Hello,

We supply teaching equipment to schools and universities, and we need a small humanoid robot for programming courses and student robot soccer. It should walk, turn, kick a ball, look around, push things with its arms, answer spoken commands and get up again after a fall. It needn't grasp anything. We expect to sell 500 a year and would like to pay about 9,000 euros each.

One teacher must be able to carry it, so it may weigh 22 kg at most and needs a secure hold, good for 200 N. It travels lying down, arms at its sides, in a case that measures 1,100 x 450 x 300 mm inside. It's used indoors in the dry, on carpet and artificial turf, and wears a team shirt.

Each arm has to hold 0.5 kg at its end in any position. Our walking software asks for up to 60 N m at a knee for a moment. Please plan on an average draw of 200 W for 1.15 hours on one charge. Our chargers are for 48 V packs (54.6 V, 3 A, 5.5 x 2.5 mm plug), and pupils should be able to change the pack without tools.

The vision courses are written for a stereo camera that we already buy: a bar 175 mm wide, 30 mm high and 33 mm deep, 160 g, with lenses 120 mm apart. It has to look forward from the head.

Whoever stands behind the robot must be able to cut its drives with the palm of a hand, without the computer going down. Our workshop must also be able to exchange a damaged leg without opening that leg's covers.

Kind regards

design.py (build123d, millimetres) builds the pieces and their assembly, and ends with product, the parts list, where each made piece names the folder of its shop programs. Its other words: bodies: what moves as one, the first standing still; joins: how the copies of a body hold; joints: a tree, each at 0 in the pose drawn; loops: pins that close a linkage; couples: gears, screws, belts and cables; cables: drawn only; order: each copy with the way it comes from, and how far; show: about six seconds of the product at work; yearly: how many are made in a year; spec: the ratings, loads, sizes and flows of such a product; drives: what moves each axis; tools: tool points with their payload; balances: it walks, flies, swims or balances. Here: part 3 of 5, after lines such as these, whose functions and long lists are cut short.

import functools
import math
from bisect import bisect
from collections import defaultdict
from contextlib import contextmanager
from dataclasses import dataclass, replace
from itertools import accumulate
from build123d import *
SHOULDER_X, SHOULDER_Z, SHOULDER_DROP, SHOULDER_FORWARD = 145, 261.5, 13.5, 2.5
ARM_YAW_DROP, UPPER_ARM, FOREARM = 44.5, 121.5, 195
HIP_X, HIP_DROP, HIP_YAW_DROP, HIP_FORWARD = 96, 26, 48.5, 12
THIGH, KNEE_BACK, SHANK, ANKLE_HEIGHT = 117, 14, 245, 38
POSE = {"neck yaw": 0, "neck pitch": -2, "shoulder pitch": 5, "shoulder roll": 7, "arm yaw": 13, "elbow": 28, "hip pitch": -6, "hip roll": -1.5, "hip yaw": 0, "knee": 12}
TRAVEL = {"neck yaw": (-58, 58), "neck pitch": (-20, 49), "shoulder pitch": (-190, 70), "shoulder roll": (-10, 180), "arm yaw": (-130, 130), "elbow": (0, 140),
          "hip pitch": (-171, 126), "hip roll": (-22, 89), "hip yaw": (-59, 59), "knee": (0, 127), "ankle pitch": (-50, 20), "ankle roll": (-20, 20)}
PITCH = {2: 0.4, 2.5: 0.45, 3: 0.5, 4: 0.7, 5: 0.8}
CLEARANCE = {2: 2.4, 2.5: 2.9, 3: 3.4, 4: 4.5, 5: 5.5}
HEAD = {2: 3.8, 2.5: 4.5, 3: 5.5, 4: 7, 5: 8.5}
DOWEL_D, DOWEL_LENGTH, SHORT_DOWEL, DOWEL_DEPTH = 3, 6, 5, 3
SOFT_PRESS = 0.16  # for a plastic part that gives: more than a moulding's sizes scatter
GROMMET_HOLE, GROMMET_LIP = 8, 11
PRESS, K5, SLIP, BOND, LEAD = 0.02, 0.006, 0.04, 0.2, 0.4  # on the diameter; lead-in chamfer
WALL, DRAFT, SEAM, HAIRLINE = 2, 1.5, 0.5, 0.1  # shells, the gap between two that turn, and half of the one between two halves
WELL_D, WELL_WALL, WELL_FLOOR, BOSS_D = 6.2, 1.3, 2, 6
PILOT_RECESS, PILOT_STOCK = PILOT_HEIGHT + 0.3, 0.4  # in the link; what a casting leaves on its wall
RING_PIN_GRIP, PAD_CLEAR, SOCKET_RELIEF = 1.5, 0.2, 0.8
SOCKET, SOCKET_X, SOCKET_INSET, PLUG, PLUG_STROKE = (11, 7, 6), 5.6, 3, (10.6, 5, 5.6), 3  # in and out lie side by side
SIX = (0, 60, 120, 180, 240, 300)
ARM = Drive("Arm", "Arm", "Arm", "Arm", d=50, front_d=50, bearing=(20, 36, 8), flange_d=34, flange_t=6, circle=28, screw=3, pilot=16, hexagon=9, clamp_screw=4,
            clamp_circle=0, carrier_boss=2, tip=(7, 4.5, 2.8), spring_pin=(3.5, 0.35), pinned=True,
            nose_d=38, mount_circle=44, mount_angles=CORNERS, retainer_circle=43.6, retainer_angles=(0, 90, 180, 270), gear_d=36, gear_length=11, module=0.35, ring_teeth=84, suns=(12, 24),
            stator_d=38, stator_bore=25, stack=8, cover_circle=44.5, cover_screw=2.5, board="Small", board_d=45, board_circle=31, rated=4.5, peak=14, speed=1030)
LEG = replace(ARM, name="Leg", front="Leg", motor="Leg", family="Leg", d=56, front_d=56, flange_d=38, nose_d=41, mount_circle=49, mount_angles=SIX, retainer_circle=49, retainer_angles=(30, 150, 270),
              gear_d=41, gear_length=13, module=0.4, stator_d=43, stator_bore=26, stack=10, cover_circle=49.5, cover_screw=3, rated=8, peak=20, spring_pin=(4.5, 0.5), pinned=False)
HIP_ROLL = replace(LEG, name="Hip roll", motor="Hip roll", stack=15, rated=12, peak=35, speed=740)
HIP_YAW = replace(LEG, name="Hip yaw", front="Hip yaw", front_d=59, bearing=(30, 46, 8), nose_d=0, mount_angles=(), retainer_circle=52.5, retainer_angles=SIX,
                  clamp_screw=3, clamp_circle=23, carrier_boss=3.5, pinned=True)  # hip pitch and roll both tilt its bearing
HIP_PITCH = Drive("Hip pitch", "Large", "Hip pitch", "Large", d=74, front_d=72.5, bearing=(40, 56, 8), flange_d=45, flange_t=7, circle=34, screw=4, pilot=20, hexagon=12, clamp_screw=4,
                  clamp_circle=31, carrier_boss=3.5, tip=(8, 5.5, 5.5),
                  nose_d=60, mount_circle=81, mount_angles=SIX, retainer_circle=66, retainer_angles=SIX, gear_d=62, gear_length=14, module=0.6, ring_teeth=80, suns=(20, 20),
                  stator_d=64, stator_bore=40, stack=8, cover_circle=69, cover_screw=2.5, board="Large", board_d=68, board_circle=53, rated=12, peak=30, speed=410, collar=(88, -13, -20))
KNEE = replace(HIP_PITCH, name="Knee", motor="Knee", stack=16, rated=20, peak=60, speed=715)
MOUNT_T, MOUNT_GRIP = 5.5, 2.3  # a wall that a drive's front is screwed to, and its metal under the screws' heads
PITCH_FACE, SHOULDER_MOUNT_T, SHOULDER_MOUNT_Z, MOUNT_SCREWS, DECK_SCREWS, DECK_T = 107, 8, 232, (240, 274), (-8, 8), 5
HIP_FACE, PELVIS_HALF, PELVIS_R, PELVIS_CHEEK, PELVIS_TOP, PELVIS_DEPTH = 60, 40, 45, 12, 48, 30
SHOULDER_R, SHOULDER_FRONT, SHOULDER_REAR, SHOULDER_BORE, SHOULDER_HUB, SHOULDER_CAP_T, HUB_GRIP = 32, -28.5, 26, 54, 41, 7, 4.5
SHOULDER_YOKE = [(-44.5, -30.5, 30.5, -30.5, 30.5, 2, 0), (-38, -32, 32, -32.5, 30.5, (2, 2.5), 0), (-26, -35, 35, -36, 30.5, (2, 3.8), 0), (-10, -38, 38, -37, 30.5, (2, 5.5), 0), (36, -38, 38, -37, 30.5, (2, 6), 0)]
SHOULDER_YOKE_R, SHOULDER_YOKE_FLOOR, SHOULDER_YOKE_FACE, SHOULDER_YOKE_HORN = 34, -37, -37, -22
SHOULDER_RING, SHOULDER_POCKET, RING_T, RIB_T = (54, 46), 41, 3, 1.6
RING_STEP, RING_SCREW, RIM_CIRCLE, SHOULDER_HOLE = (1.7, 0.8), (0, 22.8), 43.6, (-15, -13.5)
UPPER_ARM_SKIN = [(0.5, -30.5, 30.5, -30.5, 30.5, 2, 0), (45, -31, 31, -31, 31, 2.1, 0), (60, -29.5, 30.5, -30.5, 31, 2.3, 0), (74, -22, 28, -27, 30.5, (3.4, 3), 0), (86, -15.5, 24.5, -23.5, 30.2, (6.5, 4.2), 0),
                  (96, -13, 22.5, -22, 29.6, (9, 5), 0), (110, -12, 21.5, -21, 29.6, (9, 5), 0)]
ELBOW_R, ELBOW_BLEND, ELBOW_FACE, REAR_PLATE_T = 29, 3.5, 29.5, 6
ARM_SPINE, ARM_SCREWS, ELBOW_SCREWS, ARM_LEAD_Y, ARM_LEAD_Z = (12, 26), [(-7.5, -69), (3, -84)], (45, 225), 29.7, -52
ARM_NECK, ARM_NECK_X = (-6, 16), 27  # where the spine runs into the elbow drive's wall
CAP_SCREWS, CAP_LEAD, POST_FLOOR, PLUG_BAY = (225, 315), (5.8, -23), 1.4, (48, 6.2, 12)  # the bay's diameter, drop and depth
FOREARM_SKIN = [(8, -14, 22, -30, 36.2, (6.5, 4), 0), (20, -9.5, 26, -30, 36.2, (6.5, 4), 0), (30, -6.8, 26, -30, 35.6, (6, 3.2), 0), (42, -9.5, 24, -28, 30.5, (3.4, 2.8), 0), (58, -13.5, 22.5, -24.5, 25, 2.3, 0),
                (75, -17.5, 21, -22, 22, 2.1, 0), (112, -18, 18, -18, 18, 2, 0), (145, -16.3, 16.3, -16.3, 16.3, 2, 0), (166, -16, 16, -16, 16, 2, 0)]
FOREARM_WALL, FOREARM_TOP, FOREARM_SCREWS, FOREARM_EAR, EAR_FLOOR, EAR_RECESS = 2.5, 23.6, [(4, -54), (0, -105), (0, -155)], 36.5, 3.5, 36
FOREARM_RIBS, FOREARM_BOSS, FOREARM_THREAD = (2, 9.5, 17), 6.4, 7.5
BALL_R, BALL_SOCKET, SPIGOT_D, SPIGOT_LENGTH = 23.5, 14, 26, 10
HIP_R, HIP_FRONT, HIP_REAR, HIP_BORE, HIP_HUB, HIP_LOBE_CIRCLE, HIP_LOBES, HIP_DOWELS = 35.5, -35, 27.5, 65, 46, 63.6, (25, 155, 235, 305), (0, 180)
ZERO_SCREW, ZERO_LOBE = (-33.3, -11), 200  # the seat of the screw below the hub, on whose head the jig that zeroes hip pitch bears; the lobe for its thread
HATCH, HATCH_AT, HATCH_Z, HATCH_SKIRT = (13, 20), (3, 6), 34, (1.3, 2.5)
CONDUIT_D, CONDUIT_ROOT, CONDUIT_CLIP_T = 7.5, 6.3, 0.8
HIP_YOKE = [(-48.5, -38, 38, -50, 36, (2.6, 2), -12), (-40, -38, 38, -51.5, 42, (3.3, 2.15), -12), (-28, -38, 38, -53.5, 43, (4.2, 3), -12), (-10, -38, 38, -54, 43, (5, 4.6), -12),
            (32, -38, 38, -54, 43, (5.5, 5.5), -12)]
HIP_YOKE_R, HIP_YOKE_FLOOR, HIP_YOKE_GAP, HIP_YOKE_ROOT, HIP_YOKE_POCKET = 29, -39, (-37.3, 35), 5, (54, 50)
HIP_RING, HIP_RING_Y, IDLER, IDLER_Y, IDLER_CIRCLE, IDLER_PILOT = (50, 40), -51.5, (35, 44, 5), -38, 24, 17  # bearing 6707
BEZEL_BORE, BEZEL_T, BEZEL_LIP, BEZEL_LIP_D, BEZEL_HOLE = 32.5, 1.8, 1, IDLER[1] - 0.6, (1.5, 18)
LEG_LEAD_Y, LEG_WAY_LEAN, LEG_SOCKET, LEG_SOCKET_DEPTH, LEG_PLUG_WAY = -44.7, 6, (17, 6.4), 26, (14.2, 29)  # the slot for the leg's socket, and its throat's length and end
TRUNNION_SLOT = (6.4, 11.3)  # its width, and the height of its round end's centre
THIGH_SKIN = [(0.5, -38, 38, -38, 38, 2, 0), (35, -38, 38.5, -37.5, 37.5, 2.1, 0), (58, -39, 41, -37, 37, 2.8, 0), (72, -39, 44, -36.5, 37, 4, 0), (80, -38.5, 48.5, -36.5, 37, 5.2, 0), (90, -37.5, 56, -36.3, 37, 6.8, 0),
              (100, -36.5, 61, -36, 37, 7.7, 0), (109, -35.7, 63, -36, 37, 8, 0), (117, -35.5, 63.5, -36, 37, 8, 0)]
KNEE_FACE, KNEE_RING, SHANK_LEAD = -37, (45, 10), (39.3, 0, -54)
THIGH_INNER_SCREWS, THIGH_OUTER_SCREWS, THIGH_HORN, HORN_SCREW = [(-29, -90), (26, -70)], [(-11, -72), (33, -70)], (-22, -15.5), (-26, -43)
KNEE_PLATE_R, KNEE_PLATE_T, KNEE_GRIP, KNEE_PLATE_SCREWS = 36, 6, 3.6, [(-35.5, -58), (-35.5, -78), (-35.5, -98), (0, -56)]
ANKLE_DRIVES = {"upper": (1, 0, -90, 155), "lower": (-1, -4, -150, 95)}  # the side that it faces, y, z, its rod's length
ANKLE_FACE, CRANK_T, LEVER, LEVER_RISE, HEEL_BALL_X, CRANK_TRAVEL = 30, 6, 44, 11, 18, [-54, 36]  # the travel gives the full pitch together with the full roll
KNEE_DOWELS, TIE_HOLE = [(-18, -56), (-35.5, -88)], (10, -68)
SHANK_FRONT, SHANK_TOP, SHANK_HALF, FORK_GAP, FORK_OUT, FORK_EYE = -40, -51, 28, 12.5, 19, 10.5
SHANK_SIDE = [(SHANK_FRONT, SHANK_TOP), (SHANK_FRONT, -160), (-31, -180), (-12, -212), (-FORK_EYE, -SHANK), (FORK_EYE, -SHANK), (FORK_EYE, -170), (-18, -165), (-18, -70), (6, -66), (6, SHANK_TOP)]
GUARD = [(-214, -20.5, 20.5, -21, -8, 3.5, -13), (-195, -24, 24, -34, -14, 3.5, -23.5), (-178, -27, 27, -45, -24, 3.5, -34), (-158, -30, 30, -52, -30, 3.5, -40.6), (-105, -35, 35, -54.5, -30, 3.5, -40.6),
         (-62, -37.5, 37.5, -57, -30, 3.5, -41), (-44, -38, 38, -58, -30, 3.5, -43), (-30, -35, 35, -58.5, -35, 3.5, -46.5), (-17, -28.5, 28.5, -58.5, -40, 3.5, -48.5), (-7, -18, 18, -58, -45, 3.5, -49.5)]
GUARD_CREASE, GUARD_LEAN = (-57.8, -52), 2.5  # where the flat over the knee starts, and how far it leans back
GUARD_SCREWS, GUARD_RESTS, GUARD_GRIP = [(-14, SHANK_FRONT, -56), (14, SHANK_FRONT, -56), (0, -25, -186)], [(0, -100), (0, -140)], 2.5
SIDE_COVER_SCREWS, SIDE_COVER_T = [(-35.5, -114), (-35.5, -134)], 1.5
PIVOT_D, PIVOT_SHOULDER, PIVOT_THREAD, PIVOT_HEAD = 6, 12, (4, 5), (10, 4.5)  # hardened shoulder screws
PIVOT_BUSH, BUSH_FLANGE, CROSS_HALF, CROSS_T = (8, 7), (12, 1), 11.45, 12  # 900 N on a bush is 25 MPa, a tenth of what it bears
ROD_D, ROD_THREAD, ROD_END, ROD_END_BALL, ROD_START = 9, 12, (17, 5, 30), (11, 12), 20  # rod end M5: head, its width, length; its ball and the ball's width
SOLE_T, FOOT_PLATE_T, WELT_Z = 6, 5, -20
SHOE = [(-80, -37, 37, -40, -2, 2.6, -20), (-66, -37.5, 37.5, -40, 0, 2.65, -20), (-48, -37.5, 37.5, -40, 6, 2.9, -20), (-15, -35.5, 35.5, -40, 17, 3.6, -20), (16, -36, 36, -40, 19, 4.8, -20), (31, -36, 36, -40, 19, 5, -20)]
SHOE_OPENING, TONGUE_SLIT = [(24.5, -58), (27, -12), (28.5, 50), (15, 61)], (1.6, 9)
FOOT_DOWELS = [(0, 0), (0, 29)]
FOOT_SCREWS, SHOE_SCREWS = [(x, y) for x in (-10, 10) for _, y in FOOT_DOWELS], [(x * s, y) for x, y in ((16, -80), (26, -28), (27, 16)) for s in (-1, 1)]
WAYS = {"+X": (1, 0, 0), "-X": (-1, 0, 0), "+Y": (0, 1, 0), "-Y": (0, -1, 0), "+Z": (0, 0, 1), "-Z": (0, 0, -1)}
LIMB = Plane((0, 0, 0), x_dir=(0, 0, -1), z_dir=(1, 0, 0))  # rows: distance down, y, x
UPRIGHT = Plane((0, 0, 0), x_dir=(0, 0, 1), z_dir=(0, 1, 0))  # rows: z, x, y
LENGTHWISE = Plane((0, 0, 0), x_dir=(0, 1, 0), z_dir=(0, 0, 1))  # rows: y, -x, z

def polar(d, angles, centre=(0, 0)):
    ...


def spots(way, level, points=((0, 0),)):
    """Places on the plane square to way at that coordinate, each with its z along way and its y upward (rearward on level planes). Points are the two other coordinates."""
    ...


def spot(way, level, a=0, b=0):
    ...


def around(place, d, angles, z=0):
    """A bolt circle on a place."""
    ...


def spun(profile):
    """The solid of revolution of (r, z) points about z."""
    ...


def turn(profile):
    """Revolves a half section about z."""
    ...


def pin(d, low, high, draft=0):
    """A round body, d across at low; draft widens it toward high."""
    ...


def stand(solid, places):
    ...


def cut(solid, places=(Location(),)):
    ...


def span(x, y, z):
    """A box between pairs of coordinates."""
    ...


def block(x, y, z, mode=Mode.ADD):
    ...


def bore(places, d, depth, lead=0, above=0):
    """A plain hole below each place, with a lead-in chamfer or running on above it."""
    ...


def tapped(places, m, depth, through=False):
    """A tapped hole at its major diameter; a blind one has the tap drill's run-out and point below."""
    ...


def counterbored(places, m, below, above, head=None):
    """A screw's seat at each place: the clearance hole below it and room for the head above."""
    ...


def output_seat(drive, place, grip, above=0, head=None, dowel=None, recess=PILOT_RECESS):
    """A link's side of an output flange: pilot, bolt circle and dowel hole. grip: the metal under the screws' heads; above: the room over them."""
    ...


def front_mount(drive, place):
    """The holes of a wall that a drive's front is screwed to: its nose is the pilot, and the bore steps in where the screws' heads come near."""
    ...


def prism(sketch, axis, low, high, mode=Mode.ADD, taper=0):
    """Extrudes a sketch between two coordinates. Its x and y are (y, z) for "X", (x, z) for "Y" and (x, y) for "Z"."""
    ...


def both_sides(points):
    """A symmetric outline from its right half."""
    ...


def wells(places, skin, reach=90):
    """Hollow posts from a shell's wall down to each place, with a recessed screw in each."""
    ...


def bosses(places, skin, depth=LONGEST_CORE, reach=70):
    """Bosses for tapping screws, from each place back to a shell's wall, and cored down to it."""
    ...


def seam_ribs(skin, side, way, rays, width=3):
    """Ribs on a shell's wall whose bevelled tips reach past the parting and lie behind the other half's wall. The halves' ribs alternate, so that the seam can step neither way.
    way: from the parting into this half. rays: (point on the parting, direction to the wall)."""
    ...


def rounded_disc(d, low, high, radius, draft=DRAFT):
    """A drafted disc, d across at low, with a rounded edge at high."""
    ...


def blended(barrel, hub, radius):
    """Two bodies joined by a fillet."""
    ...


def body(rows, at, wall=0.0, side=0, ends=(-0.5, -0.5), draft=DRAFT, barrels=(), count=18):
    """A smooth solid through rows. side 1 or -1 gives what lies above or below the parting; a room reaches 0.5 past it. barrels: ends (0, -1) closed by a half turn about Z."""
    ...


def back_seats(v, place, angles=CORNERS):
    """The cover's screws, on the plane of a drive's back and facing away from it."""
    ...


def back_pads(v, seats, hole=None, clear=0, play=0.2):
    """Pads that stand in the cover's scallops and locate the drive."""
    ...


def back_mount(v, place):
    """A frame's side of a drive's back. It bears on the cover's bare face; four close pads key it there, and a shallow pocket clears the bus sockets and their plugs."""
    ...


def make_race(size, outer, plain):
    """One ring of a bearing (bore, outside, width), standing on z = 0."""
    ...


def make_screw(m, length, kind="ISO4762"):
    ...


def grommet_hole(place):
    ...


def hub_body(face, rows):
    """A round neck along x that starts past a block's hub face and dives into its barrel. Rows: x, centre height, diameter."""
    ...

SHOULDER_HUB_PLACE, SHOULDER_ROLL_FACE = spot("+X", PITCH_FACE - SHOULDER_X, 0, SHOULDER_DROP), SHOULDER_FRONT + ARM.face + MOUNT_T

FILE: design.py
RING_SEAT = SHOULDER_YOKE_FACE + RING_T - 0.5


def make_shoulder_block():
    """A barrel for the roll drive on a hub for the pitch output, whose screws are driven through the far wall."""
    face = PITCH_FACE - SHOULDER_X
    neck = hub_body(face, [(face + 3, SHOULDER_DROP, SHOULDER_HUB), (-22, 12.8, 39.5), (-12, 11.8, 38.5), (4, -2, 28)])
    with BuildPart() as shoulder:
        add(blended(spot("+Y", 0) * pin(2 * SHOULDER_R, -45, 45), neck, 6))
        block((face, 50), (SHOULDER_FRONT, SHOULDER_REAR), (-50, 50), Mode.INTERSECT)
        bore(spots("+Y", SHOULDER_REAR), SHOULDER_BORE, SHOULDER_REAR - SHOULDER_FRONT - MOUNT_T, LEAD)
        bore(spots("+Y", SHOULDER_REAR, [(0, -PLUG_BAY[1])]), PLUG_BAY[0], PLUG_BAY[2])  # room for the roll drive's plugs and their wires
        bore(spots("+Z", SHOULDER_R, [SHOULDER_HOLE]), 4, 14)
        front_mount(ARM, spot("-Y", SHOULDER_ROLL_FACE))
        output_seat(ARM, SHOULDER_HUB_PLACE, HUB_GRIP, 70, dowel=4)
        with BuildSketch() as step:  # takes the knife edge off the two top holes
            with Locations((0, SHOULDER_R + 1)):
                RectangleRounded(25, 13, 4.2)
        prism(step.sketch, "X", 12, SHOULDER_R, Mode.SUBTRACT)
    return shoulder.part


def shoulder_cap_skin(wall):
    return rounded_disc(2 * SHOULDER_R - 2 * wall, -wall / 4, SHOULDER_CAP_T - wall, 2.5 - wall)


def cover_posts(seats, height):
    """A moulding's posts for two of an arm drive's cover screws."""
    stand(pin(7.4, PAD_CLEAR, height, 0.6), seats)
    back_pads(ARM, seats, hole=ARM.cover_screw + 0.2)
    cut(pin(HEAD[ARM.cover_screw] + 0.4, POST_FLOOR, 10, 0.6), seats)


CAP_SEATS = back_seats(ARM, spot("-Z", SHOULDER_ROLL_FACE - SHOULDER_REAR), CAP_SCREWS)
CAP_GROMMETS = spots("+Z", SHOULDER_CAP_T - WALL / 2, [(side * CAP_LEAD[0], CAP_LEAD[1]) for side in (-1, 1)])


def make_shoulder_cap():
    """Its lip centres it in the block, and two of the drive's cover screws hold it; z = 0 is the block's end."""
    lip = (SHOULDER_BORE - 1.5 * BOND) / 2
    with BuildPart() as cap:
        add(shoulder_cap_skin(0))
        cut(shoulder_cap_skin(WALL))
        with BuildPart():
            turn([(lip - 1.3, -3), (lip, -3, 0.3), (lip, 0), (lip + 0.2, SHOULDER_CAP_T - 1.5), (lip - 1.5, SHOULDER_CAP_T - 1.5)])
            with BuildSketch() as bay:
                Polygon((0, 0), *polar(80, (225, 315)), align=None)
            prism(bay.sketch, "Z", -4, SHOULDER_CAP_T, Mode.SUBTRACT, taper=1)
        cover_posts(CAP_SEATS, SHOULDER_CAP_T)
        bore([place * Pos(0, 0, WALL / 2) for place in CAP_GROMMETS], GROMMET_HOLE, WALL)
    return cap.part


def rounded_profile(sketch, low, high, radius):
    """A prism along y whose front and rear edges are rounded."""
    solid = prism(sketch, "Y", low, high, Mode.PRIVATE).solid()
    return solid.fillet(radius, [e for e in solid.edges() if e.bounding_box().size.Y < 1e-3 and e.center().Z > -55])


def make_shoulder_yoke():
    """An L from the roll output in front, with its ribbed hub, to the yaw output below."""
    face, back, seat = SHOULDER_YOKE_FACE, SHOULDER_ROLL_FACE + SHOULDER_FORWARD, RING_SEAT
    with BuildPart() as yoke:
        add(body(SHOULDER_YOKE, UPRIGHT, draft=0, count=14))
        with BuildSketch(mode=Mode.PRIVATE) as outline:
            Circle(SHOULDER_YOKE_R)
            Rectangle(2 * SHOULDER_YOKE_R, 60, align=(Align.CENTER, Align.MAX))
        add(rounded_profile(outline.sketch, face - 0.4, 50, 4.5), mode=Mode.INTERSECT)
        block((-50, 50), (SHOULDER_YOKE_HORN, 50), (SHOULDER_YOKE_FLOOR, 50), Mode.SUBTRACT)
        block((-50, 50), (back, 50), (-19, 50), Mode.SUBTRACT)
        cut(pin(2 * SHOULDER_R + 2, 0, 30), spots("+Y", back))
        bore(spots("-Y", face - 1), SHOULDER_RING[0] + BOND, seat - face + 1)
        with BuildSketch() as pocket:
            Circle(SHOULDER_POCKET / 2)
            Circle(4.5, mode=Mode.SUBTRACT)
            for angle in (30, 90, 150):
                Rectangle(SHOULDER_POCKET + 2, RIB_T, rotation=angle, mode=Mode.SUBTRACT)
        prism(pocket.sketch, "Y", seat, back - HUB_GRIP, Mode.SUBTRACT)
        bore(spots("-Y", seat), 4.6, back - seat)
        bore(spots("-Y", seat, polar(RIM_CIRCLE, range(120, 450, 30))), 1.6, 1.5)
        tapped(spots("-Y", seat, [RING_SCREW]), 2, back - seat, through=True)
        output_seat(ARM, spot("-Y", back) * Rot(0, 0, 180), HUB_GRIP, dowel=back - seat)
        output_seat(ARM, Pos(0, 0, -ARM_YAW_DROP), HUB_GRIP - 0.2, SHOULDER_YOKE_FLOOR + ARM_YAW_DROP - HUB_GRIP + 0.2)
    return yoke.part


def make_orange_ring(size, notched=False):
    """A trim ring with a step round its inside; at the shoulder a screw's head stands in a notch at its top."""
    outer, inner, (wide, deep) = size[0] / 2, size[1] / 2, RING_STEP
    with BuildPart() as ring:
        turn([(inner, 0), (outer, 0), (outer, RING_T, 0.3), (inner + wide + 0.1, RING_T), (inner + wide, RING_T - deep), (inner, RING_T - deep)])
        if notched:
            with BuildSketch() as notch, Locations(RING_SCREW):
                SlotCenterPoint((0, -1), (0, 0), HEAD[2] + 0.4)
            extrude(notch.sketch, RING_T, mode=Mode.SUBTRACT)
    return ring.part


ELBOW_DRIVE = spot("+X", ELBOW_FACE, 0, -UPPER_ARM) * Rot(0, 0, 180)
ARM_GROMMET = spot("+Y", ARM_LEAD_Y, 0, ARM_LEAD_Z)


def make_upper_arm_frame():
    """A plate on the yaw drive's back, and a spine down to the wall that carries the elbow drive."""
    top, wall = ARM.back, ELBOW_FACE + ARM.face
    with BuildPart() as frame:
        with BuildSketch() as plate:
            Circle(ARM.d / 2 + 1.5)
            with Locations((0, 22)):
                RectangleRounded(20, 20, 3, mode=Mode.SUBTRACT)  # the cable's way
        prism(plate.sketch, "Z", ARM.back - REAR_PLATE_T, top)
        with BuildSketch() as spine:
            Polygon((-11.5, top - 1), (-11.5, -73), (ARM_NECK[0], -82), (ARM_NECK[0], -104), (ARM_NECK[1], -104), (ARM_NECK[1], -77), (11.5, -68), (11.5, top - 1), align=None)
            with Locations((0, -UPPER_ARM)):
                Circle(ARM.d / 2 + 0.5, mode=Mode.SUBTRACT)
        prism(spine.sketch, "X", ARM_SPINE[0], ARM_SPINE[1] - 2.5)
        block((0, wall - 3), (13, 20), (-110, -66), Mode.SUBTRACT)  # the way of a screw into the yaw drive
        block((wall, ARM_SPINE[1]), ARM_NECK, (-104, -77))
        block((wall, ARM_NECK_X), ARM_NECK, (-104, -89))
        stand(pin(ARM.d + 1.6, 0, MOUNT_T), spots("+X", wall, [(0, -UPPER_ARM)]))
        front_mount(ARM, ELBOW_DRIVE)
        back_mount(ARM, Rot(0, 0, 180))
        for (y, z), outer in zip(ARM_SCREWS, (ARM_SPINE[1] - 2.5, ARM_SPINE[1])):
            tapped(spots("+X", outer, [(y, z)]), 3, outer - ARM_SPINE[0], through=True)
    return frame.part


@functools.cache
def upper_arm_skin(wall, side):
    """The arm's tube running into the elbow's barrel, which is shut on the inner side and open toward the forearm's ear."""
    if side > 0:
        barrel = pin(2 * (ELBOW_R - wall), -wall / 4, ELBOW_FACE + 6 + wall, -1.2)
    else:
        barrel = rounded_disc(2 * (ELBOW_R - wall), wall / 4, wall - ELBOW_FACE, 1.2 - wall / 2, 1.2)
    tube, barrel = body(UPPER_ARM_SKIN, LIMB, wall, side, ends=(-0.5, 0)), spot("+X", 0, 0, -UPPER_ARM) * barrel
    whole = tube.fuse(barrel).solid()
    return whole if wall else whole.fillet(ELBOW_BLEND, [e for e in new_edges(tube, barrel, combined=whole) if abs(e.center().X) > 1])


def limb_shell(skin, side, levels, barrel, angles, width):
    """levels: of the pairs of seam ribs, in front and behind; more stand in the barrel, at these angles."""
    rays = [((0, 0, z + 3 * side), (0, y, 0)) for y, zs in zip((-1, 1), levels) for z in zs] + [((0, *barrel), (0, y, z)) for y, z in polar(2, angles)]
    with BuildPart() as shell:
        add(skin(0, side))
        cut(skin(WALL, side))
        block((-HAIRLINE, HAIRLINE), (-80, 80), (-180, 10), Mode.SUBTRACT)
        seam_ribs(skin, side, "+X" if side > 0 else "-X", rays, width)
    return shell.part


def arm_shell(side):
    return limb_shell(upper_arm_skin, side, ((-12, -42), (-12, -36)), (0, -UPPER_ARM), (200, 250, 290, 340) * (side < 0), 1.7)  # the outer half slides over the frame's ring


def arm_shell_seats(side):
    if side < 0:
        return spots("-X", ARM_SPINE[0], ARM_SCREWS[:1])
    return [spot("+X", outer, *at) for at, outer in zip(ARM_SCREWS, (ARM_SPINE[1] - 2.5, ARM_SPINE[1]))]


def elbow_cover_seats():
    return back_seats(ARM, ELBOW_DRIVE, ELBOW_SCREWS)


def reaching(skin, x, y, z):
    """A half skin and a box past its parting: the room that long posts may take."""
    return skin.fuse(span(x, y, z)).solid()


def elbow_lead_way():
    """A bevel inside the corner between tube and barrel, past which the elbow drive's lead comes."""
    r, x = ELBOW_R - WALL - 0.5, UPPER_ARM_SKIN[-2][3]
    return (spot("+X", x, 0, -UPPER_ARM) * spun([(0, 0), (r, 0), (r + 3, 3), (0, 3)]) & span((x, 0), (SOCKET_X - 4, SOCKET_X + 4), (-UPPER_ARM, 0))).solid()


def make_inner_arm_shell():
    with BuildPart() as shell:
        add(arm_shell(-1))
        wells(arm_shell_seats(-1), reaching(upper_arm_skin(WALL / 2, -1), (-2, 20), (-13.5, 10), (-90, -62)))
        cover_posts(elbow_cover_seats(), 2.5)
        cut(elbow_lead_way())
        cut(grommet_hole(ARM_GROMMET))
    return shell.part


def make_outer_arm_shell():
    with BuildPart() as shell:
        add(arm_shell(1))
        wells(arm_shell_seats(1), upper_arm_skin(WALL / 2, 1))
        cut(pin(2 * (ELBOW_R + ELBOW_BLEND), 0, 9, 30), spots("+X", ELBOW_FACE - SEAM, [(0, -UPPER_ARM)]))
        cut(grommet_hole(ARM_GROMMET))
    return shell.part


@functools.cache
def forearm_skin(wall, side):
    """The forearm with the spigot for its ball, and on the outer side its ear."""
    end, r = FOREARM_SKIN[-1][0], SPIGOT_D / 2
    spigot = body([(s, -r, r, -r, r, 2) for s in (end - 6, end + SPIGOT_LENGTH)], LIMB, wall, side, count=3)
    tube = body(FOREARM_SKIN, LIMB, wall, side, count=24).split(Plane(Pos(0, 0, wall + 0.1 - end) * Rot(0, -side, 0)))  # a degree of draft
    ear = [spot("+X", 0) * rounded_disc(2 * (ELBOW_R - wall), ELBOW_FACE - 4 - wall, FOREARM_EAR - wall, 3.5 - wall)] if side > 0 else []
    return tube.fuse(spigot, *ear).solid()


def forearm_scoop(side):
    """Room for the elbow's barrel, and for the upper arm when the elbow is shut."""
    reach = ELBOW_FACE + SEAM if side > 0 else 35
    with BuildSketch() as top:
        Polygon((-side, -FOREARM_TOP - 0.5), (side * reach, -FOREARM_TOP), (side * reach, 40), (-side, 40), align=None)
        fillet(top.vertices().group_by(Axis.X)[-(side > 0)].sort_by(Axis.Y)[0], 2)
    return [spot("+X" if side > 0 else "-X", 0) * rounded_disc(2 * ELBOW_R + 2.2, -1, reach, 2, 0.8), prism(top.sketch, "Y", -40, 40, Mode.PRIVATE).solid()]


def forearm_core():
    """The outer half's hollow: it ends at a bulkhead round the scoop, from which three ribs run out."""
    with BuildPart() as core:
        add(forearm_skin(FOREARM_WALL, 1))
        cut(pin(2 * ELBOW_R + 6.2, -2, 40, 1.5), spots("+X", 0))
        with BuildSketch() as top:
            Polygon((-2, -FOREARM_TOP - 2.5), (40, -FOREARM_TOP - 3.6), (40, 40), (-2, 40), align=None)
        prism(top.sketch, "Y", -40, 40, Mode.SUBTRACT)
        with BuildSketch() as ribs, Locations([(y, 0) for y in FOREARM_RIBS]):
            Rectangle(1.6, 100)
        add((Pos(15, 0, -ELBOW_R) * Rot(0, -25, 0) * span((0, 40), (-40, 40), (-60, 10)) & prism(ribs.sketch, "X", 10, 40, Mode.PRIVATE, taper=-1.5)).solids(), mode=Mode.SUBTRACT)
    return core.part.solid()


def forearm_shell(side):
    with BuildPart() as shell:
        add(forearm_skin(0, side))
        cut(forearm_core() if side > 0 else forearm_skin(FOREARM_WALL, side))
        for room in forearm_scoop(side):
            cut(room)
    return shell.part


def make_outer_forearm(as_cast=False):
    """This half is metal, and its ear and the ear's neck are solid, as the whole forearm hangs on them."""
    with BuildPart() as forearm:
        add(forearm_shell(1))
        stand(pin(ARM.flange_d + 5.5, 0, 2, 1), spots("+X", ELBOW_FACE))
        cut(pin(EAR_RECESS, EAR_FLOOR, 10, 5), spots("+X", ELBOW_FACE))
        output_seat(ARM, spot("+X", ELBOW_FACE), EAR_FLOOR)
        add([(seat * pin(FOREARM_BOSS, 0, -40, 1) & forearm_skin(FOREARM_WALL / 2, 1)).solid() for seat in spots("-X", 0, FOREARM_SCREWS)])
        if as_cast:
            seat, cored = spot("+X", ELBOW_FACE), ARM.pilot + SLIP - 2 * PILOT_STOCK
            stand(pin(ARM.pilot + 2, 0, PILOT_RECESS), [seat])
            stand(pin(DOWEL_D + 0.4, 0, EAR_FLOOR), around(seat, ARM.circle, [90]))
            bore([seat * Rot(180, 0, 0)], cored, PILOT_RECESS, LEAD + PILOT_STOCK)
        else:
            tapped(spots("-X", 0, FOREARM_SCREWS), 3, FOREARM_THREAD)
    return forearm.part


def make_inner_forearm():
    with BuildPart() as forearm:
        add(forearm_shell(-1))
        wells(spots("-X", 0, FOREARM_SCREWS), forearm_skin(FOREARM_WALL / 2, -1))
    return forearm.part


def make_ball():
    """Its centre is z = 0; its neck points up, with the socket for the forearm's spigot."""
    neck, top = FOREARM_SKIN[-1][2], FOREARM - FOREARM_SKIN[-1][0] - 0.2
    with BuildPart() as ball:
        with BuildSketch(Plane.XZ) as half:
            Circle(BALL_R)
            Polygon((0, 0), (neck + 0.3, 0), (neck, top), (0, top), align=None)
            split(bisect_by=Plane.YZ)
            fillet([v for v in half.vertices() if v.X > 1 and 1 < v.Y < top - 1], 16)
        revolve(axis=Axis.Z)
        cut(rounded_disc(SPIGOT_D, top, -BALL_SOCKET, 11, 0.5))
    return ball.part


# ================================================================ hip
HIP_HUB_PLACE, HIP_ROLL_DRIVE = spot("+X", HIP_FACE - HIP_X, 0, HIP_DROP), spot("+Y", HIP_REAR - HIP_ROLL.face) * Rot(0, 0, 180)
ZERO_SEAT = spot("-X", ZERO_SCREW[0], 0, ZERO_SCREW[1])
HIP_FLOOR, IDLER_SCREWS = HIP_REAR - HIP_ROLL.face + HIP_ROLL.back - 0.5, polar(IDLER_CIRCLE, range(150, 450, 60))


def make_hip_block():
    """A barrel for the roll drive, shut in front, on a hub for the pitch output, whose screws are driven through the far wall."""
    face = HIP_FACE - HIP_X
    neck = hub_body(face, [(face + 5, HIP_DROP, HIP_HUB), (-22, 19.5, 43), (-10, 10, 37), (2, 4, 30)])
    with BuildPart() as hip:
        add(blended(spot("-Y", 0) * rounded_disc(2 * HIP_R, -45, -HIP_FRONT, 6, draft=0), neck, 6))
        block((face, 50), (-50, HIP_REAR), (-50, 60), Mode.INTERSECT)
        with BuildSketch() as room:
            Circle(HIP_BORE / 2)
            with Locations(polar(HIP_LOBE_CIRCLE, (*HIP_LOBES, *HIP_DOWELS, ZERO_LOBE))):
                Circle(3.3, mode=Mode.SUBTRACT)
            offset(amount=-6.5)
            offset(amount=6.5)
        prism(room.sketch, "Y", HIP_FLOOR + 2, HIP_REAR, Mode.SUBTRACT)
        cut(pin(HIP_ROLL.d + 0.8, HIP_FLOOR, HIP_FLOOR + 2), spots("+Y", 0))
        tapped(spots("+Y", HIP_REAR, polar(HIP_LOBE_CIRCLE, HIP_LOBES)), 3, 7.5)
        bore(spots("+Y", HIP_REAR, polar(HIP_LOBE_CIRCLE, HIP_DOWELS)), DOWEL_D - PRESS / 2, DOWEL_DEPTH + 1)
        bore(spots("-Y", HIP_FRONT), IDLER_PILOT + SLIP, HIP_FLOOR - HIP_FRONT, LEAD)
        bore(spots("+Y", HIP_FLOOR), IDLER_PILOT + 1, 2)  # a relief, so that the trunnion's seat is cut from the front alone
        with BuildSketch() as way:  # the leg's cable
            with Locations((0, 12)):
                SlotOverall(25, 5.4, rotation=90)
            with Locations((0, 24.5)):
                SlotOverall(17, 8)
        prism(way.sketch, "Y", HIP_FRONT, HIP_FLOOR, Mode.SUBTRACT)
        with BuildSketch() as bay, Locations((0, 25)):  # its wires turn here, over the drive's plugs
            SlotOverall(20, 12.6)
        prism(bay.sketch, "Y", HIP_FLOOR - 2, HIP_FLOOR + 2, Mode.SUBTRACT)
        tapped(spots("-Y", HIP_FRONT, IDLER_SCREWS), 3, HIP_FLOOR - HIP_FRONT, through=True)
        output_seat(HIP_PITCH, HIP_HUB_PLACE, 3.8, 72, dowel=4)
        bore([ZERO_SEAT], HEAD[5] + 0.5, 0, above=3)
        tapped([ZERO_SEAT], 5, 9, through=True)
        with BuildSketch() as hatch:
            with Locations(HATCH_AT):
                RectangleRounded(HATCH[0] + 4.4, HATCH[1] + 4.4, 4.2)
        prism(hatch.sketch, "Z", HATCH_Z, 45, Mode.SUBTRACT)
        bore(spots("+Z", HATCH_Z, [HATCH_AT]), HATCH[0] + BOND, 5)
    return hip.part


def make_hip_hatch():
    """It is bonded into the block's window. The conduit passes through it, and is locked underneath by a clip, which the skirt keeps from sliding off."""
    with BuildPart() as hatch:
        with BuildSketch():
            RectangleRounded(HATCH[0] + 4, HATCH[1] + 4, 4)
        extrude(amount=1.8)
        with BuildSketch():
            Circle(HATCH[0] / 2)
            Circle(HATCH[0] / 2 - HATCH_SKIRT[0], mode=Mode.SUBTRACT)
        extrude(amount=-HATCH_SKIRT[1])
        bore([Pos(0, 0, 1.8)], CONDUIT_D + 0.3, 1.8)
        with BuildSketch() as slot, Locations((0, -HATCH[1] / 2 + 1)):  # for a blade to prise it out
            SlotOverall(7, 1.6)
        extrude(slot.sketch, 1.8, mode=Mode.SUBTRACT)
    return hatch.part


def make_conduit_clip():
    """A horseshoe that sits in one of the conduit's grooves."""
    with BuildPart() as clip:
        with BuildSketch():
            Circle((HATCH[0] + SOFT_PRESS) / 2 - HATCH_SKIRT[0])
            Circle(CONDUIT_ROOT / 2, mode=Mode.SUBTRACT)
            Rectangle(CONDUIT_ROOT - 1.3, HATCH[0], align=(Align.CENTER, Align.MAX), mode=Mode.SUBTRACT)
        extrude(amount=CONDUIT_CLIP_T)
    return clip.part


def make_hip_plate():
    """The block's rear wall, which carries the roll drive; two dowels put it on the trunnion's axis and take the drive's torque."""
    with BuildPart() as plate:
        stand(pin(2 * HIP_R, 0, MOUNT_T), spots("+Y", HIP_REAR))
        chamfer(plate.faces().sort_by(Axis.Y)[-1].edges(), 0.4)
        front_mount(HIP_ROLL, HIP_ROLL_DRIVE)
        counterbored(spots("+Y", HIP_REAR + MOUNT_GRIP, polar(HIP_LOBE_CIRCLE, HIP_LOBES)), 3, MOUNT_GRIP, MOUNT_T - MOUNT_GRIP)
        bore(spots("-Y", HIP_REAR, polar(HIP_LOBE_CIRCLE, HIP_DOWELS)), DOWEL_D + PRESS, MOUNT_T)
    return plate.part


TRUNNION_FLOOR = 3.2


def trunnion_profile():
    """z = 0 lies on the block's front."""
    r, shoulder, cup = (IDLER[0] + PRESS / 2) / 2, HIP_FRONT - IDLER_Y + IDLER[2], 15.3
    return [(7, -1.5), (IDLER_PILOT / 2, -1.5, 0.3), (IDLER_PILOT / 2, 0), (r, 0, LEAD), (r, shoulder), (r + 1.3, shoulder), (r + 1.3, shoulder + 1, LEAD), (cup, shoulder + 1, 1), (cup, TRUNNION_FLOOR), (7, TRUNNION_FLOOR, 0.3)]


def make_hip_trunnion():
    """The hollow front pivot of the hip roll: it slides into the yoke with its bearing on it, over the lead's plug; the lead then lies in the slot at its top."""
    with BuildPart() as trunnion:
        turn(trunnion_profile())
        bore(spots("+Z", TRUNNION_FLOOR, IDLER_SCREWS), CLEARANCE[3], TRUNNION_FLOOR)
        with BuildSketch() as slot:
            SlotCenterPoint((0, TRUNNION_SLOT[1] / 2), (0, 0), TRUNNION_SLOT[0])
        extrude(slot.sketch, TRUNNION_FLOOR, both=True, mode=Mode.SUBTRACT)
    return trunnion.part


HIP_YAW_PLACE = Pos(0, -HIP_FORWARD, -HIP_YAW_DROP)
LEG_WAY = Pos(0, LEG_LEAD_Y, -HIP_YAW_DROP) * Rot(LEG_WAY_LEAN, 0, 0)  # from the gap round the yaw drive up to the hub, in front of the trunnion
LEG_SOCKET_PLACE = LEG_WAY * Pos(0, -SOCKET[2] / 2, LEG_SOCKET_DEPTH) * Rot(-90, 0, 0)


def make_hip_yoke():
    """A fork on the yaw output: the roll output behind, the idler bearing, the leg's socket and the orange ring in front. Both cheeks stand on rounded roots."""
    front, rear = HIP_YOKE_GAP
    with BuildPart() as yoke:
        add(body(HIP_YOKE, UPRIGHT, draft=0, count=14))
        with BuildSketch(mode=Mode.PRIVATE) as outline:
            Circle(HIP_YOKE_R)
            with Locations((0, -100)):
                Circle(47)
            make_hull()
        add(prism(outline.sketch, "Y", -60, 60, Mode.PRIVATE), mode=Mode.INTERSECT)
        with BuildSketch() as gap, Locations(((front + rear) / 2, HIP_YOKE_FLOOR)):
            RectangleRounded(rear - front, 90, HIP_YOKE_ROOT, align=(Align.CENTER, Align.MIN))
        prism(gap.sketch, "X", -50, 50, Mode.SUBTRACT)
        with BuildSketch() as pocket:
            with Locations((0, -4)):
                RectangleRounded(*HIP_YOKE_POCKET, 16)
        prism(pocket.sketch, "Z", HUB_GRIP - HIP_YAW_DROP, HIP_YOKE_FLOOR, Mode.SUBTRACT)
        output_seat(HIP_YAW, HIP_YAW_PLACE, HUB_GRIP)
        output_seat(HIP_ROLL, spot("+Y", rear), HUB_GRIP, 5, recess=10)
        bore(spots("-Y", HIP_RING_Y), IDLER[1] + SLIP / 2, front - HIP_RING_Y, LEAD)  # the idler floats: the output bearing alone locates the yoke
        bore(spots("+Y", HIP_RING_Y), HIP_RING[0] + BOND, 8)
        for length, depth in ((LEG_SOCKET[0], LEG_SOCKET_DEPTH), LEG_PLUG_WAY):  # the socket stops on the step, below the bearing's way in
            with BuildSketch(Plane(LEG_WAY).offset(-1)) as slot:
                SlotOverall(length, LEG_SOCKET[1])
            extrude(slot.sketch, depth + 1, mode=Mode.SUBTRACT)
    return yoke.part


def make_hip_bezel():
    """The black ring inside the orange one, behind which the lead goes down to its plug; its lip is cut away there."""
    inner, outer, lip = BEZEL_BORE / 2, (HIP_RING[1] - BOND) / 2, BEZEL_LIP_D / 2
    with BuildPart() as bezel:
        turn([(inner, -BEZEL_LIP), (lip, -BEZEL_LIP), (lip, 0), (outer, 0), (outer, BEZEL_T), (inner, BEZEL_T, 0.5)])
        block((-LEG_SOCKET[0] / 2, LEG_SOCKET[0] / 2), (-lip, 0), (-BEZEL_LIP, 0), Mode.SUBTRACT)
        bore(spots("+Z", BEZEL_T, [(0, BEZEL_HOLE[1])]), BEZEL_HOLE[0], BEZEL_T + BEZEL_LIP)
    return bezel.part


# ================================================================ thigh
KNEE_AT = (KNEE_BACK, -THIGH)
KNEE_DRIVE, THIGH_WEB = spot("-X", KNEE_FACE, *KNEE_AT) * Rot(0, 0, 240), (KNEE_FACE - KNEE.collar[2], KNEE_FACE - KNEE.collar[2] + KNEE_RING[1])
THIGH_YAW = Rot(0, 0, -45)
THIGH_GROMMET = spot("+Y", *SHANK_LEAD) * Rot(-8, 0, 0)


def make_thigh_frame():
    """A plate on the yaw drive's back, and a web down to the ring that carries the knee drive."""
    top = HIP_YAW.back
    with BuildPart() as frame:
        with BuildSketch() as plate:
            Circle(LEG.d / 2 + 1)
            Rectangle(22, LEG.d + 2, align=(Align.MAX, Align.CENTER))
            make_hull()
            with Locations((4, 0)):
                Circle(9, mode=Mode.SUBTRACT)
        prism(plate.sketch, "Z", LEG.back - REAR_PLATE_T, top)
        with BuildSketch() as web:
            with Locations(KNEE_AT):
                Circle(KNEE_RING[0])
            Polygon((-29, top), (-33.5, -90), (-29, -128), (40, -100), (37.5, -67), (29, top), align=None)
            fillet([v for v in web.vertices() if 37.6 < v.X < 45], 9)
        prism(web.sketch, "X", *THIGH_WEB)
        with BuildSketch() as horn:  # rises beside the yaw drive to the shell's top screw
            with Locations((THIGH_HORN[0], -LEG.d / 2 - 1)):
                Rectangle(THIGH_HORN[1] - THIGH_HORN[0], 6.5, align=Align.MIN)
            Circle(LEG.d / 2 + 0.5, mode=Mode.SUBTRACT)
        prism(horn.sketch, "Z", top, HORN_SCREW[1] + 3.5)
        tapped(spots("-X", THIGH_HORN[0], [HORN_SCREW]), 3, THIGH_HORN[1] - THIGH_HORN[0], through=True)
        bore(spots("-X", THIGH_WEB[0], [KNEE_AT]), KNEE.d + SLIP, KNEE_RING[1], LEAD)
        tapped(around(KNEE_DRIVE, KNEE.mount_circle, SIX, KNEE.collar[2]), 4, KNEE_RING[1], through=True)
        tapped(spots("+X", THIGH_WEB[1], THIGH_INNER_SCREWS + THIGH_OUTER_SCREWS), 3, KNEE_RING[1], through=True)
        back_mount(HIP_YAW, THIGH_YAW)
    return frame.part


@functools.cache
def thigh_skin(wall, side):
    return body(THIGH_SKIN, LIMB, wall, side, ends=(-0.5, 0), barrels=[-1], count=24)


def thigh_shell(side):
    return limb_shell(thigh_skin, side, ((-26, -66, -104), (-12, -70, -104)), KNEE_AT, (215 + 8 * side, 325 + 8 * side), 2)


def thigh_shell_seats(side):
    return spots("+X", THIGH_WEB[1], THIGH_OUTER_SCREWS) if side > 0 else spots("-X", THIGH_WEB[0], THIGH_INNER_SCREWS) + spots("-X", THIGH_HORN[0], [HORN_SCREW])


def knee_hole():
    return spot("-X", -28, *KNEE_AT) * pin(KNEE.flange_d + 3, 0, 15, 1)


def make_inner_thigh_shell():
    with BuildPart() as shell:
        add(thigh_shell(-1))
        wells(thigh_shell_seats(-1), thigh_skin(WALL / 2, -1))
        cut(knee_hole())
        cut(grommet_hole(THIGH_GROMMET))
    return shell.part


def make_outer_thigh_shell():
    with BuildPart() as shell:
        add(thigh_shell(1))
        wells(thigh_shell_seats(1), reaching(thigh_skin(WALL / 2, 1), (-12, 2), (-17, 38.2), (-80, -64)))
        cut(grommet_hole(THIGH_GROMMET))
    return shell.part

# ================================================================ shank
def ankle_drive_place(which):
    side, y, z, _ = ANKLE_DRIVES[which]
    return spot("+X" if side > 0 else "-X", side * ANKLE_FACE, y, z)


def make_knee_plate():
    """The shank hangs on the knee's output by this plate, on the leg's inner side."""
    with BuildPart() as plate:
        with BuildSketch() as outline:
            Circle(KNEE_PLATE_R)
            with Locations((-35, -56), (-35, -99), (6, -99), (10, -56)):
                Circle(5.6)
            make_hull()
        prism(outline.sketch, "X", KNEE_FACE - KNEE_PLATE_T, KNEE_FACE)
        output_seat(KNEE, spot("-X", KNEE_FACE), KNEE_GRIP, KNEE_PLATE_T - KNEE_GRIP, head=7.6)
        counterbored(spots("-X", KNEE_FACE - KNEE_GRIP, KNEE_PLATE_SCREWS), 4, KNEE_GRIP, KNEE_PLATE_T - KNEE_GRIP, head=7.6)
        bore(spots("+X", KNEE_FACE, KNEE_DOWELS), DOWEL_D + PRESS, KNEE_PLATE_T)
        bore(spots("+X", KNEE_FACE, [TIE_HOLE]), 3.4, KNEE_PLATE_T)  # for the cable's tie
    return plate.part


def bush_seats(place):
    """One reamed hole through both cheeks of a fork, for the ankle's bushes."""
    bore([place], PIVOT_BUSH[0] - PRESS / 2, 2 * FORK_OUT)


GUARD_SEATS = [spot("+Y", y, x, z) for x, y, z in GUARD_SCREWS]  # above and below the ankle drives, where a driver reaches them from behind


def make_shank_frame():
    """A spine with a cradle and a wall for each ankle drive, ending in the ankle's fork."""
    centres = [(y, z) for _, y, z, _ in ANKLE_DRIVES.values()]
    with BuildPart() as frame:
        with BuildSketch() as side:
            Polygon(*SHANK_SIDE, align=None)
            with Locations((0, -SHANK)):
                Circle(FORK_EYE)
            with Locations(centres):
                Circle(LEG.d / 2 + 1, mode=Mode.SUBTRACT)
        prism(side.sketch, "X", KNEE_FACE, SHANK_HALF)
        for (way, *_), own, other in zip(ANKLE_DRIVES.values(), centres, reversed(centres)):
            with BuildSketch() as wall:
                Polygon(*SHANK_SIDE, align=None)
                with Locations(own):
                    Circle(LEG.d / 2 + 1.5)
                fillet([v for v in wall.vertices() if abs(math.dist((v.X, v.Y), own) - LEG.d / 2 - 1.5) < 1e-6 and v.X < 20], 4.5)
                with Locations(other):
                    Circle(LEG.d / 2 + 1, mode=Mode.SUBTRACT)
            prism(wall.sketch, "X", way * (ANKLE_FACE + LEG.face), way * SHANK_HALF)
        block((KNEE_FACE, -SHANK_HALF), (-50, 50), (-160, -260), Mode.SUBTRACT)
        with BuildSketch() as room:  # for the lower crank
            with Locations((-29.5, -104)):
                RectangleRounded(80, 80, 4.5, align=(Align.MIN, Align.MAX))
        prism(room.sketch, "X", KNEE_FACE, -SHANK_HALF, Mode.SUBTRACT)
        for x in (-1, 1):
            block((x * FORK_OUT, x * 40), (-50, 50), (-184, -260), Mode.SUBTRACT)
        with BuildSketch() as slot:
            with Locations((0, -SHANK)):
                RectangleRounded(2 * FORK_GAP, 100, 8)
        prism(slot.sketch, "Y", -50, 50, Mode.SUBTRACT)
        for which in ANKLE_DRIVES:
            front_mount(LEG, ankle_drive_place(which))
        bush_seats(spot("+X", FORK_OUT, 0, -SHANK))
        tapped(spots("-X", KNEE_FACE, KNEE_PLATE_SCREWS), 4, 10)
        tapped(spots("-X", KNEE_FACE, SIDE_COVER_SCREWS), 3, 8)
        bore(spots("-X", KNEE_FACE, KNEE_DOWELS), DOWEL_D - PRESS / 2, DOWEL_DEPTH + 1)
        counterbored([seat * Pos(0, 0, GUARD_GRIP) for seat in GUARD_SEATS], 3, GUARD_GRIP, 50)
        bore(GUARD_SEATS[-1:], BOSS_D + 0.5, 10)  # a flat in the slope, for the lowest boss
    return frame.part


def make_side_cover():
    with BuildPart() as cover:
        with BuildSketch() as outline:
            with Locations((-35, -112), (-35, -156), (6, -112)):
                Circle(5.5)
            with Locations(ANKLE_DRIVES["lower"][1:3]):
                Circle(21)
            make_hull()
            with Locations(SIDE_COVER_SCREWS):
                Circle(1.7, mode=Mode.SUBTRACT)
        prism(outline.sketch, "X", -SIDE_COVER_T / 2, SIDE_COVER_T / 2)
    return cover.part


@functools.cache
def guard_skin(wall):
    flat = Plane(spot("+Y", GUARD_CREASE[0], 0, GUARD_CREASE[1]) * Rot(GUARD_LEAN, 0, 0)).offset(wall)
    top = Plane(spot("-Z", GUARD[-1][0] - 0.2, 0, GUARD[-1][6]) * Rot(-6, 0, 0)).offset(wall)
    return body(GUARD, UPRIGHT, wall, -1, draft=4, count=26).split(flat).split(top)


def make_shin_guard():
    """Three bosses take its screws, and two more only rest on the frame, under the kicks."""
    posts = GUARD_SEATS + spots("+Y", SHANK_FRONT, GUARD_RESTS)
    with BuildPart() as guard:
        add(guard_skin(0))
        cut(guard_skin(WALL + 0.5))
        reach = guard_skin(WALL / 2).fuse(*(place * span((-4, 4), (-4, 4), (-8, 1)) for place in posts)).solid()
        bosses(posts, reach)
    return guard.part


def make_crank():
    """It lies on an ankle drive's flange, with its lever along y."""
    with BuildPart() as crank:
        with BuildSketch():
            Circle(LEG.flange_d / 2)
            with Locations((0, LEVER)):
                Circle(6.5)
            make_hull()
        extrude(amount=CRANK_T)
        output_seat(LEG, Location(), 3, CRANK_T - 3, head=5.7, recess=CRANK_T)
        tapped(spots("+Z", CRANK_T, [(0, LEVER)]), 5, CRANK_T, through=True)
    return crank.part


def make_push_rod(which):
    """Drawn along z from the crank's ball; a rod end is screwed into each end."""
    end = ANKLE_DRIVES[which][3] - ROD_START
    with BuildPart() as rod:
        turn([(0, ROD_START), (ROD_D / 2, ROD_START, 0.5), (ROD_D / 2, end, 0.5), (0, end)])
        tapped(spots("-Z", ROD_START) + spots("+Z", end), 5, ROD_THREAD)
    return rod.part


def make_rod_end():
    """The eye lies about x, and the shank points along z."""
    head, width, length = ROD_END
    with BuildPart() as end:
        stand(pin(head, -width / 2, width / 2), spots("+X", 0))
        add(pin(5, head / 2 - 1.5, length))
        Sphere(ROD_END_BALL[0] / 2 + 0.04, mode=Mode.SUBTRACT)
    return end.part


def make_rod_end_ball():
    with BuildPart() as ball:
        Sphere(ROD_END_BALL[0] / 2)
        Cylinder(3.3, ROD_END_BALL[1])
        Hole(2.5)
    return ball.part


def make_nut(m, across_flats, height):
    with BuildPart() as nut:
        with BuildSketch():
            RegularPolygon(across_flats / 2, 6, major_radius=False)
            Circle(m / 2, mode=Mode.SUBTRACT)
        extrude(amount=height)
    return nut.part


# ================================================================ foot
HEEL = (LEVER * math.cos(math.radians(LEVER_RISE)), LEVER * math.sin(math.radians(LEVER_RISE)))
PLATE_Z, PIVOT_HALF = SOLE_T - ANKLE_HEIGHT, FORK_OUT + 0.15


def pivot_places(ways, half):
    return [spot(way, half if way[0] == "+" else -half) for way in ways]


def make_pivot_bush():
    """Its flange, below z = 0, takes the cross's thrust."""
    hole, (d, length), (flange, t) = (PIVOT_D + PRESS) / 2, PIVOT_BUSH, BUSH_FLANGE
    with BuildPart() as bush:
        turn([(hole, -t, 0.3), (flange / 2, -t), (flange / 2, 0), (d / 2 + PRESS, 0), (d / 2 + PRESS, length - t, 0.5), (hole, length - t)])
    return bush.part


def make_pivot_screw():
    (m, length), (head, high), r = PIVOT_THREAD, PIVOT_HEAD, (PIVOT_D - PRESS) / 2
    with BuildPart() as screw:
        turn([(0, -PIVOT_SHOULDER - length), (m / 2, -PIVOT_SHOULDER - length, 0.5), (m / 2, -PIVOT_SHOULDER), (r - 0.2, -PIVOT_SHOULDER), (r - 0.2, 0.6 - PIVOT_SHOULDER), (r, 0.8 - PIVOT_SHOULDER), (r, 0),
              (head / 2, 0), (head / 2, high, 0.5), (0, high)])
        with BuildSketch(Plane.XY.offset(high)):
            RegularPolygon(1.5, 6, major_radius=False)
        extrude(amount=-2.5, mode=Mode.SUBTRACT)
    return screw.part


def make_ankle_cross():
    """Each pivot's shoulder stands in a reamed socket, so that its thread takes no bending."""
    with BuildPart() as cross:
        Box(2 * CROSS_HALF, 2 * CROSS_HALF, CROSS_T)
        chamfer(cross.edges().filter_by(Axis.Z), 5.5)
        tapped(pivot_places(("+X", "+Y"), CROSS_HALF), PIVOT_THREAD[0], 2 * CROSS_HALF, through=True)
        bore(pivot_places(("+X", "-X", "+Y", "-Y"), CROSS_HALF), PIVOT_D + PRESS / 2, CROSS_HALF - PIVOT_HALF + PIVOT_SHOULDER, 0.3)
    return cross.part


def make_ankle_bracket():
    """The foot's fork for the cross, and two ears at the heel for the rods."""
    low, ear = PLATE_Z + FOOT_PLATE_T, HEEL_BALL_X - ROD_END_BALL[1] / 2
    with BuildPart() as bracket:
        with BuildSketch() as base:
            with Locations((0, (HEEL[0] + 6 - FORK_OUT) / 2)):
                RectangleRounded(30, HEEL[0] + 6 + FORK_OUT, 3)
        prism(base.sketch, "Z", low, low + 7)
        with BuildSketch() as cheek:
            Circle(FORK_EYE)
            Rectangle(2 * FORK_EYE, -low, align=(Align.CENTER, Align.MAX))
        for y in (-1, 1):
            prism(cheek.sketch, "Y", y * FORK_GAP, y * FORK_OUT)
        with BuildSketch() as heel:
            with Locations(HEEL):
                Circle(6)
                Rectangle(12, HEEL[1] - low, align=(Align.CENTER, Align.MAX))
        for x in (-1, 1):
            prism(heel.sketch, "X", x * 5.5, x * ear)
        bush_seats(spot("-Y", -FORK_OUT))
        tapped(spots("+X", ear, [HEEL]), 5, 2 * ear, through=True)
        tapped(spots("-Z", low, FOOT_SCREWS), 4, 7, through=True)
        bore(spots("-Z", low, FOOT_DOWELS), DOWEL_D - PRESS / 2, 7)
    return bracket.part


@functools.cache
def shoe_skin(wall):
    return body(SHOE, LENGTHWISE, wall, 1, ends=(0, 0), barrels=[0, -1], count=14)


def foot_outline(grow):
    """The shoe's rim, grown or shrunk."""
    right = [(r[2] + grow, r[0]) for r in SHOE]
    with BuildSketch() as outline:
        with BuildLine():
            Spline(right, tangents=[(0, 1), (0, 1)])
            Spline([(-x, y) for x, y in right], tangents=[(0, 1), (0, 1)])
            for (x, y), way in ((right[0], -1), (right[-1], 1)):
                ThreePointArc((x, y), (0, y + way * x), (-x, y))
        make_face()
    return outline.sketch


def make_shoe():
    """Open round the ankle, with a slit at each side of the tongue."""
    x, y = SHOE_OPENING[0]
    with BuildPart() as shoe:
        add(shoe_skin(0))
        cut(shoe_skin(WALL))
        bosses(spots("-Z", PLATE_Z + FOOT_PLATE_T, SHOE_SCREWS), reaching(shoe_skin(WALL / 2), (-31, 31), (-90, 30), (-30, WELT_Z + 1)))
        with BuildSketch() as opening:
            Polygon(*both_sides(SHOE_OPENING), align=None)
            fillet([v for v in opening.vertices() if v.Y > y + 1], 8)
            for s in (-1, 1):
                with Locations((s * (x - TONGUE_SLIT[0] / 2 + 1), y - TONGUE_SLIT[1] / 2 + 2)):
                    SlotOverall(TONGUE_SLIT[1] + 4, TONGUE_SLIT[0], rotation=90 + s * 10)
        prism(opening.sketch, "Z", -8, 30, Mode.SUBTRACT)
    return shoe.part


def foot_plate():
    with BuildSketch() as plate:
        add(foot_outline(-3.3))
        with Locations(FOOT_SCREWS):
            Circle(CLEARANCE[4] / 2, mode=Mode.SUBTRACT)
        with Locations(SHOE_SCREWS):
            Circle(1.8, mode=Mode.SUBTRACT)
    return plate.sketch


def make_foot_plate():
    with BuildPart() as plate:
        extrude(foot_plate(), FOOT_PLATE_T)
        bore(spots("+Z", FOOT_PLATE_T, FOOT_DOWELS), DOWEL_D + PRESS, FOOT_PLATE_T)
    return plate.part


def make_sole():
    """A rubber tray with a notched edge and cross grooves, bonded under the foot plate; the foot's screws pass through it."""
    floor, toe = -ANKLE_HEIGHT, SHOE[0]
    with BuildPart() as sole:
        prism(foot_outline(1), "Z", floor, WELT_Z)
        prism(foot_outline(-3), "Z", PLATE_Z, WELT_Z, Mode.SUBTRACT)
        bore(spots("+Z", PLATE_Z, FOOT_SCREWS + SHOE_SCREWS), 8.5, SOLE_T)
        with BuildSketch() as tread:
            with Locations([(0, y) for y in (-96, -66, -42, -14, 44)]):
                Rectangle(90, 4)
            with Locations((0, toe[0])), PolarLocations(toe[2], 3, 245, 75):
                Rectangle(10, 5)
        prism(tread.sketch, "Z", floor, floor + 2.8, Mode.SUBTRACT)
    return sole.part


# ================================================================ parts list and layout
MAKERS, PIECES, PLACES, BODIES = {}, {}, defaultdict(list), defaultdict(list)
JOINS, JOINTS, COUPLES, LOOPS, MOTORS, CABLES = [], [], [], [], [], []
STEPS = [[]]
ANODISED, BLACK, ORANGE, STEEL = "#2b2d30 anodised", "#2b2d30 plastic", "#f0601e plastic", "steel"


def made(name, maker, material, finish, **more):
    MAKERS[name] = functools.cache(maker)
    PIECES[name] = {"folder": name.lower().replace(" ", "_"), "material": material, "finish": finish, **more}


def bought(name, maker, text, **more):
    MAKERS[name] = functools.cache(maker)
    PIECES[name] = {"bought": text, **more}


def bearing(name, size, text, grams=None):
    for ring, outer in (("outer", True), ("inner", False)):
        more = {"material": "steel", "finish": STEEL, "grams": grams * (0.65 if outer else 0.35)} if grams else {}
        bought(f"{name} {ring} ring", functools.partial(make_race, size, outer, not grams), text, **more)


def female(m, places, depth):
    """A bought unit's tapped holes."""
    return [{"male": False, "d": m, "pitch": PITCH[m], "from": list(p.position), "to": list((p * Pos(0, 0, -depth)).position)} for p in places]


def screw(m, length, kind="ISO4762"):
    """Machine screws come with a patch of thread locker."""
    name = {"ISO4762": f"Screw M{m}x{length}", "ISO7380": f"Button screw M{m}x{length}", "TAPPING": f"Tapping screw {m}x{length}"}[kind]
    if name not in PIECES:
        bought(name, functools.partial(make_screw, m, length, kind), f"{kind} {name.split()[-1]}", finish="blackened steel")
    return name


def mirrored(place):
    """The right side's place for a place on the left."""
    plane = Plane(place)
    flip = lambda v: Vector(-v.X, v.Y, v.Z)
    return Location(Plane(flip(plane.origin), x_dir=-flip(plane.x_dir), z_dir=flip(plane.z_dir)))


@dataclass(frozen=True)
class Link:
    """A body that moves as one. Frame and places are given for the left side, and mirrored on the right."""
    name: str
    frame: Location
    side: str = ""

    def place(self, local=Location()):
        return mirrored(self.frame * local) if self.side == "right" else self.frame * local

    def point(self, *local):
        return [round(v, 3) for v in self.place(Pos(*local)).position]

    def way(self, local):
        way = self.place(Pos(*WAYS.get(local, local))).position - self.place().position
        return [round(v, 6) for v in way.normalized()]

    def at(self, local):
        """The same body, seen from another place on it."""
        return replace(self, frame=self.frame * local)


def note(link, name, places):
    """Lists copies of a piece on a link; a handed piece takes the link's side."""
    name = name if name in PIECES else f"{link.side.title()} {name.lower()}"
    names = []
    for place in places if isinstance(places, list) else [places]:
        PLACES[name].append(link.place(place))
        names.append(f"{name}-{len(PLACES[name])}")
    BODIES[link.name] += names
    return names


def step(names, link, way, travel=80, **more):
    STEPS[-1].append({"put": names, **({"from": link.way(way), "travel": travel} if STEPS[-1] and not more else more if STEPS[-1] else {})})


def put(link, name, places=Location(), way="+Z", join=None, travel=80, **more):
    """Fits copies in one step, from way. join: (copy, how) if they aren't held by screws."""
    names = note(link, name, places)
    step(names, link, way, travel, **more)
    JOINS.extend([n, *join] for n in names if join)
    return names[0]


def screws(link, name, seats, travel=40):
    """Drives screws into seats that face one way."""
    step(note(link, name, seats), link.at(seats[0]), "+Z", travel)


def put_bearing(name, outer_link, inner_link, way, seat=None, shaft=None, **more):
    """Both rings of a bearing in one step, each pressed to its seat. The links are seen from the bearing's place."""
    rings = note(outer_link, f"{name} outer ring", Location()) + note(inner_link, f"{name} inner ring", Location())
    step(rings, outer_link, way, **more)
    JOINS.extend([ring, other, "press"] for ring, other in zip(rings, (seat, shaft)) if other)
    return rings


@contextmanager
def group(name, link, way, travel=120, **more):
    """What is built aside on the bench, and then fitted as one."""
    name = f"{link.side} {name}".strip()
    STEPS.append([])
    yield
    steps = STEPS.pop()
    STEPS[-1].append({"group": name, "steps": steps})
    first = all("group" in s for s in STEPS[-1])
    STEPS[-1].append({"put": ["@" + name], **({} if first else more or {"from": link.way(way), "travel": travel})})


def hinge(joint, on, moves, axis, angle=None, **more):
    """A joint at the origin of the link that it moves; axis is its positive sense on the left side."""
    name, sense = f"{moves.side} {joint}".strip(), -1 if moves.side == "right" else 1
    angle = POSE.get(joint) if angle is None else angle
    span = {"range": [round(end - angle, 1) for end in TRAVEL[joint]]} if joint in TRAVEL else {}
    JOINTS.append({"name": name, "type": "hinge", "on": on.name, "moves": moves.name, "at": moves.point(0, 0, 0), "axis": [sense * v for v in moves.way(axis)], **span, **more})
    return name


def child(parent, name, joint, offset, axis, side=None):
    """The next link of a chain, turned to the standing pose."""
    side = parent.side if side is None else side
    link = Link(f"{side} {name}".strip(), parent.frame * Pos(*offset) * Location((0, 0, 0), WAYS[axis], POSE[joint]), side)
    hinge(joint, replace(parent, side=side), link, axis)
    return link
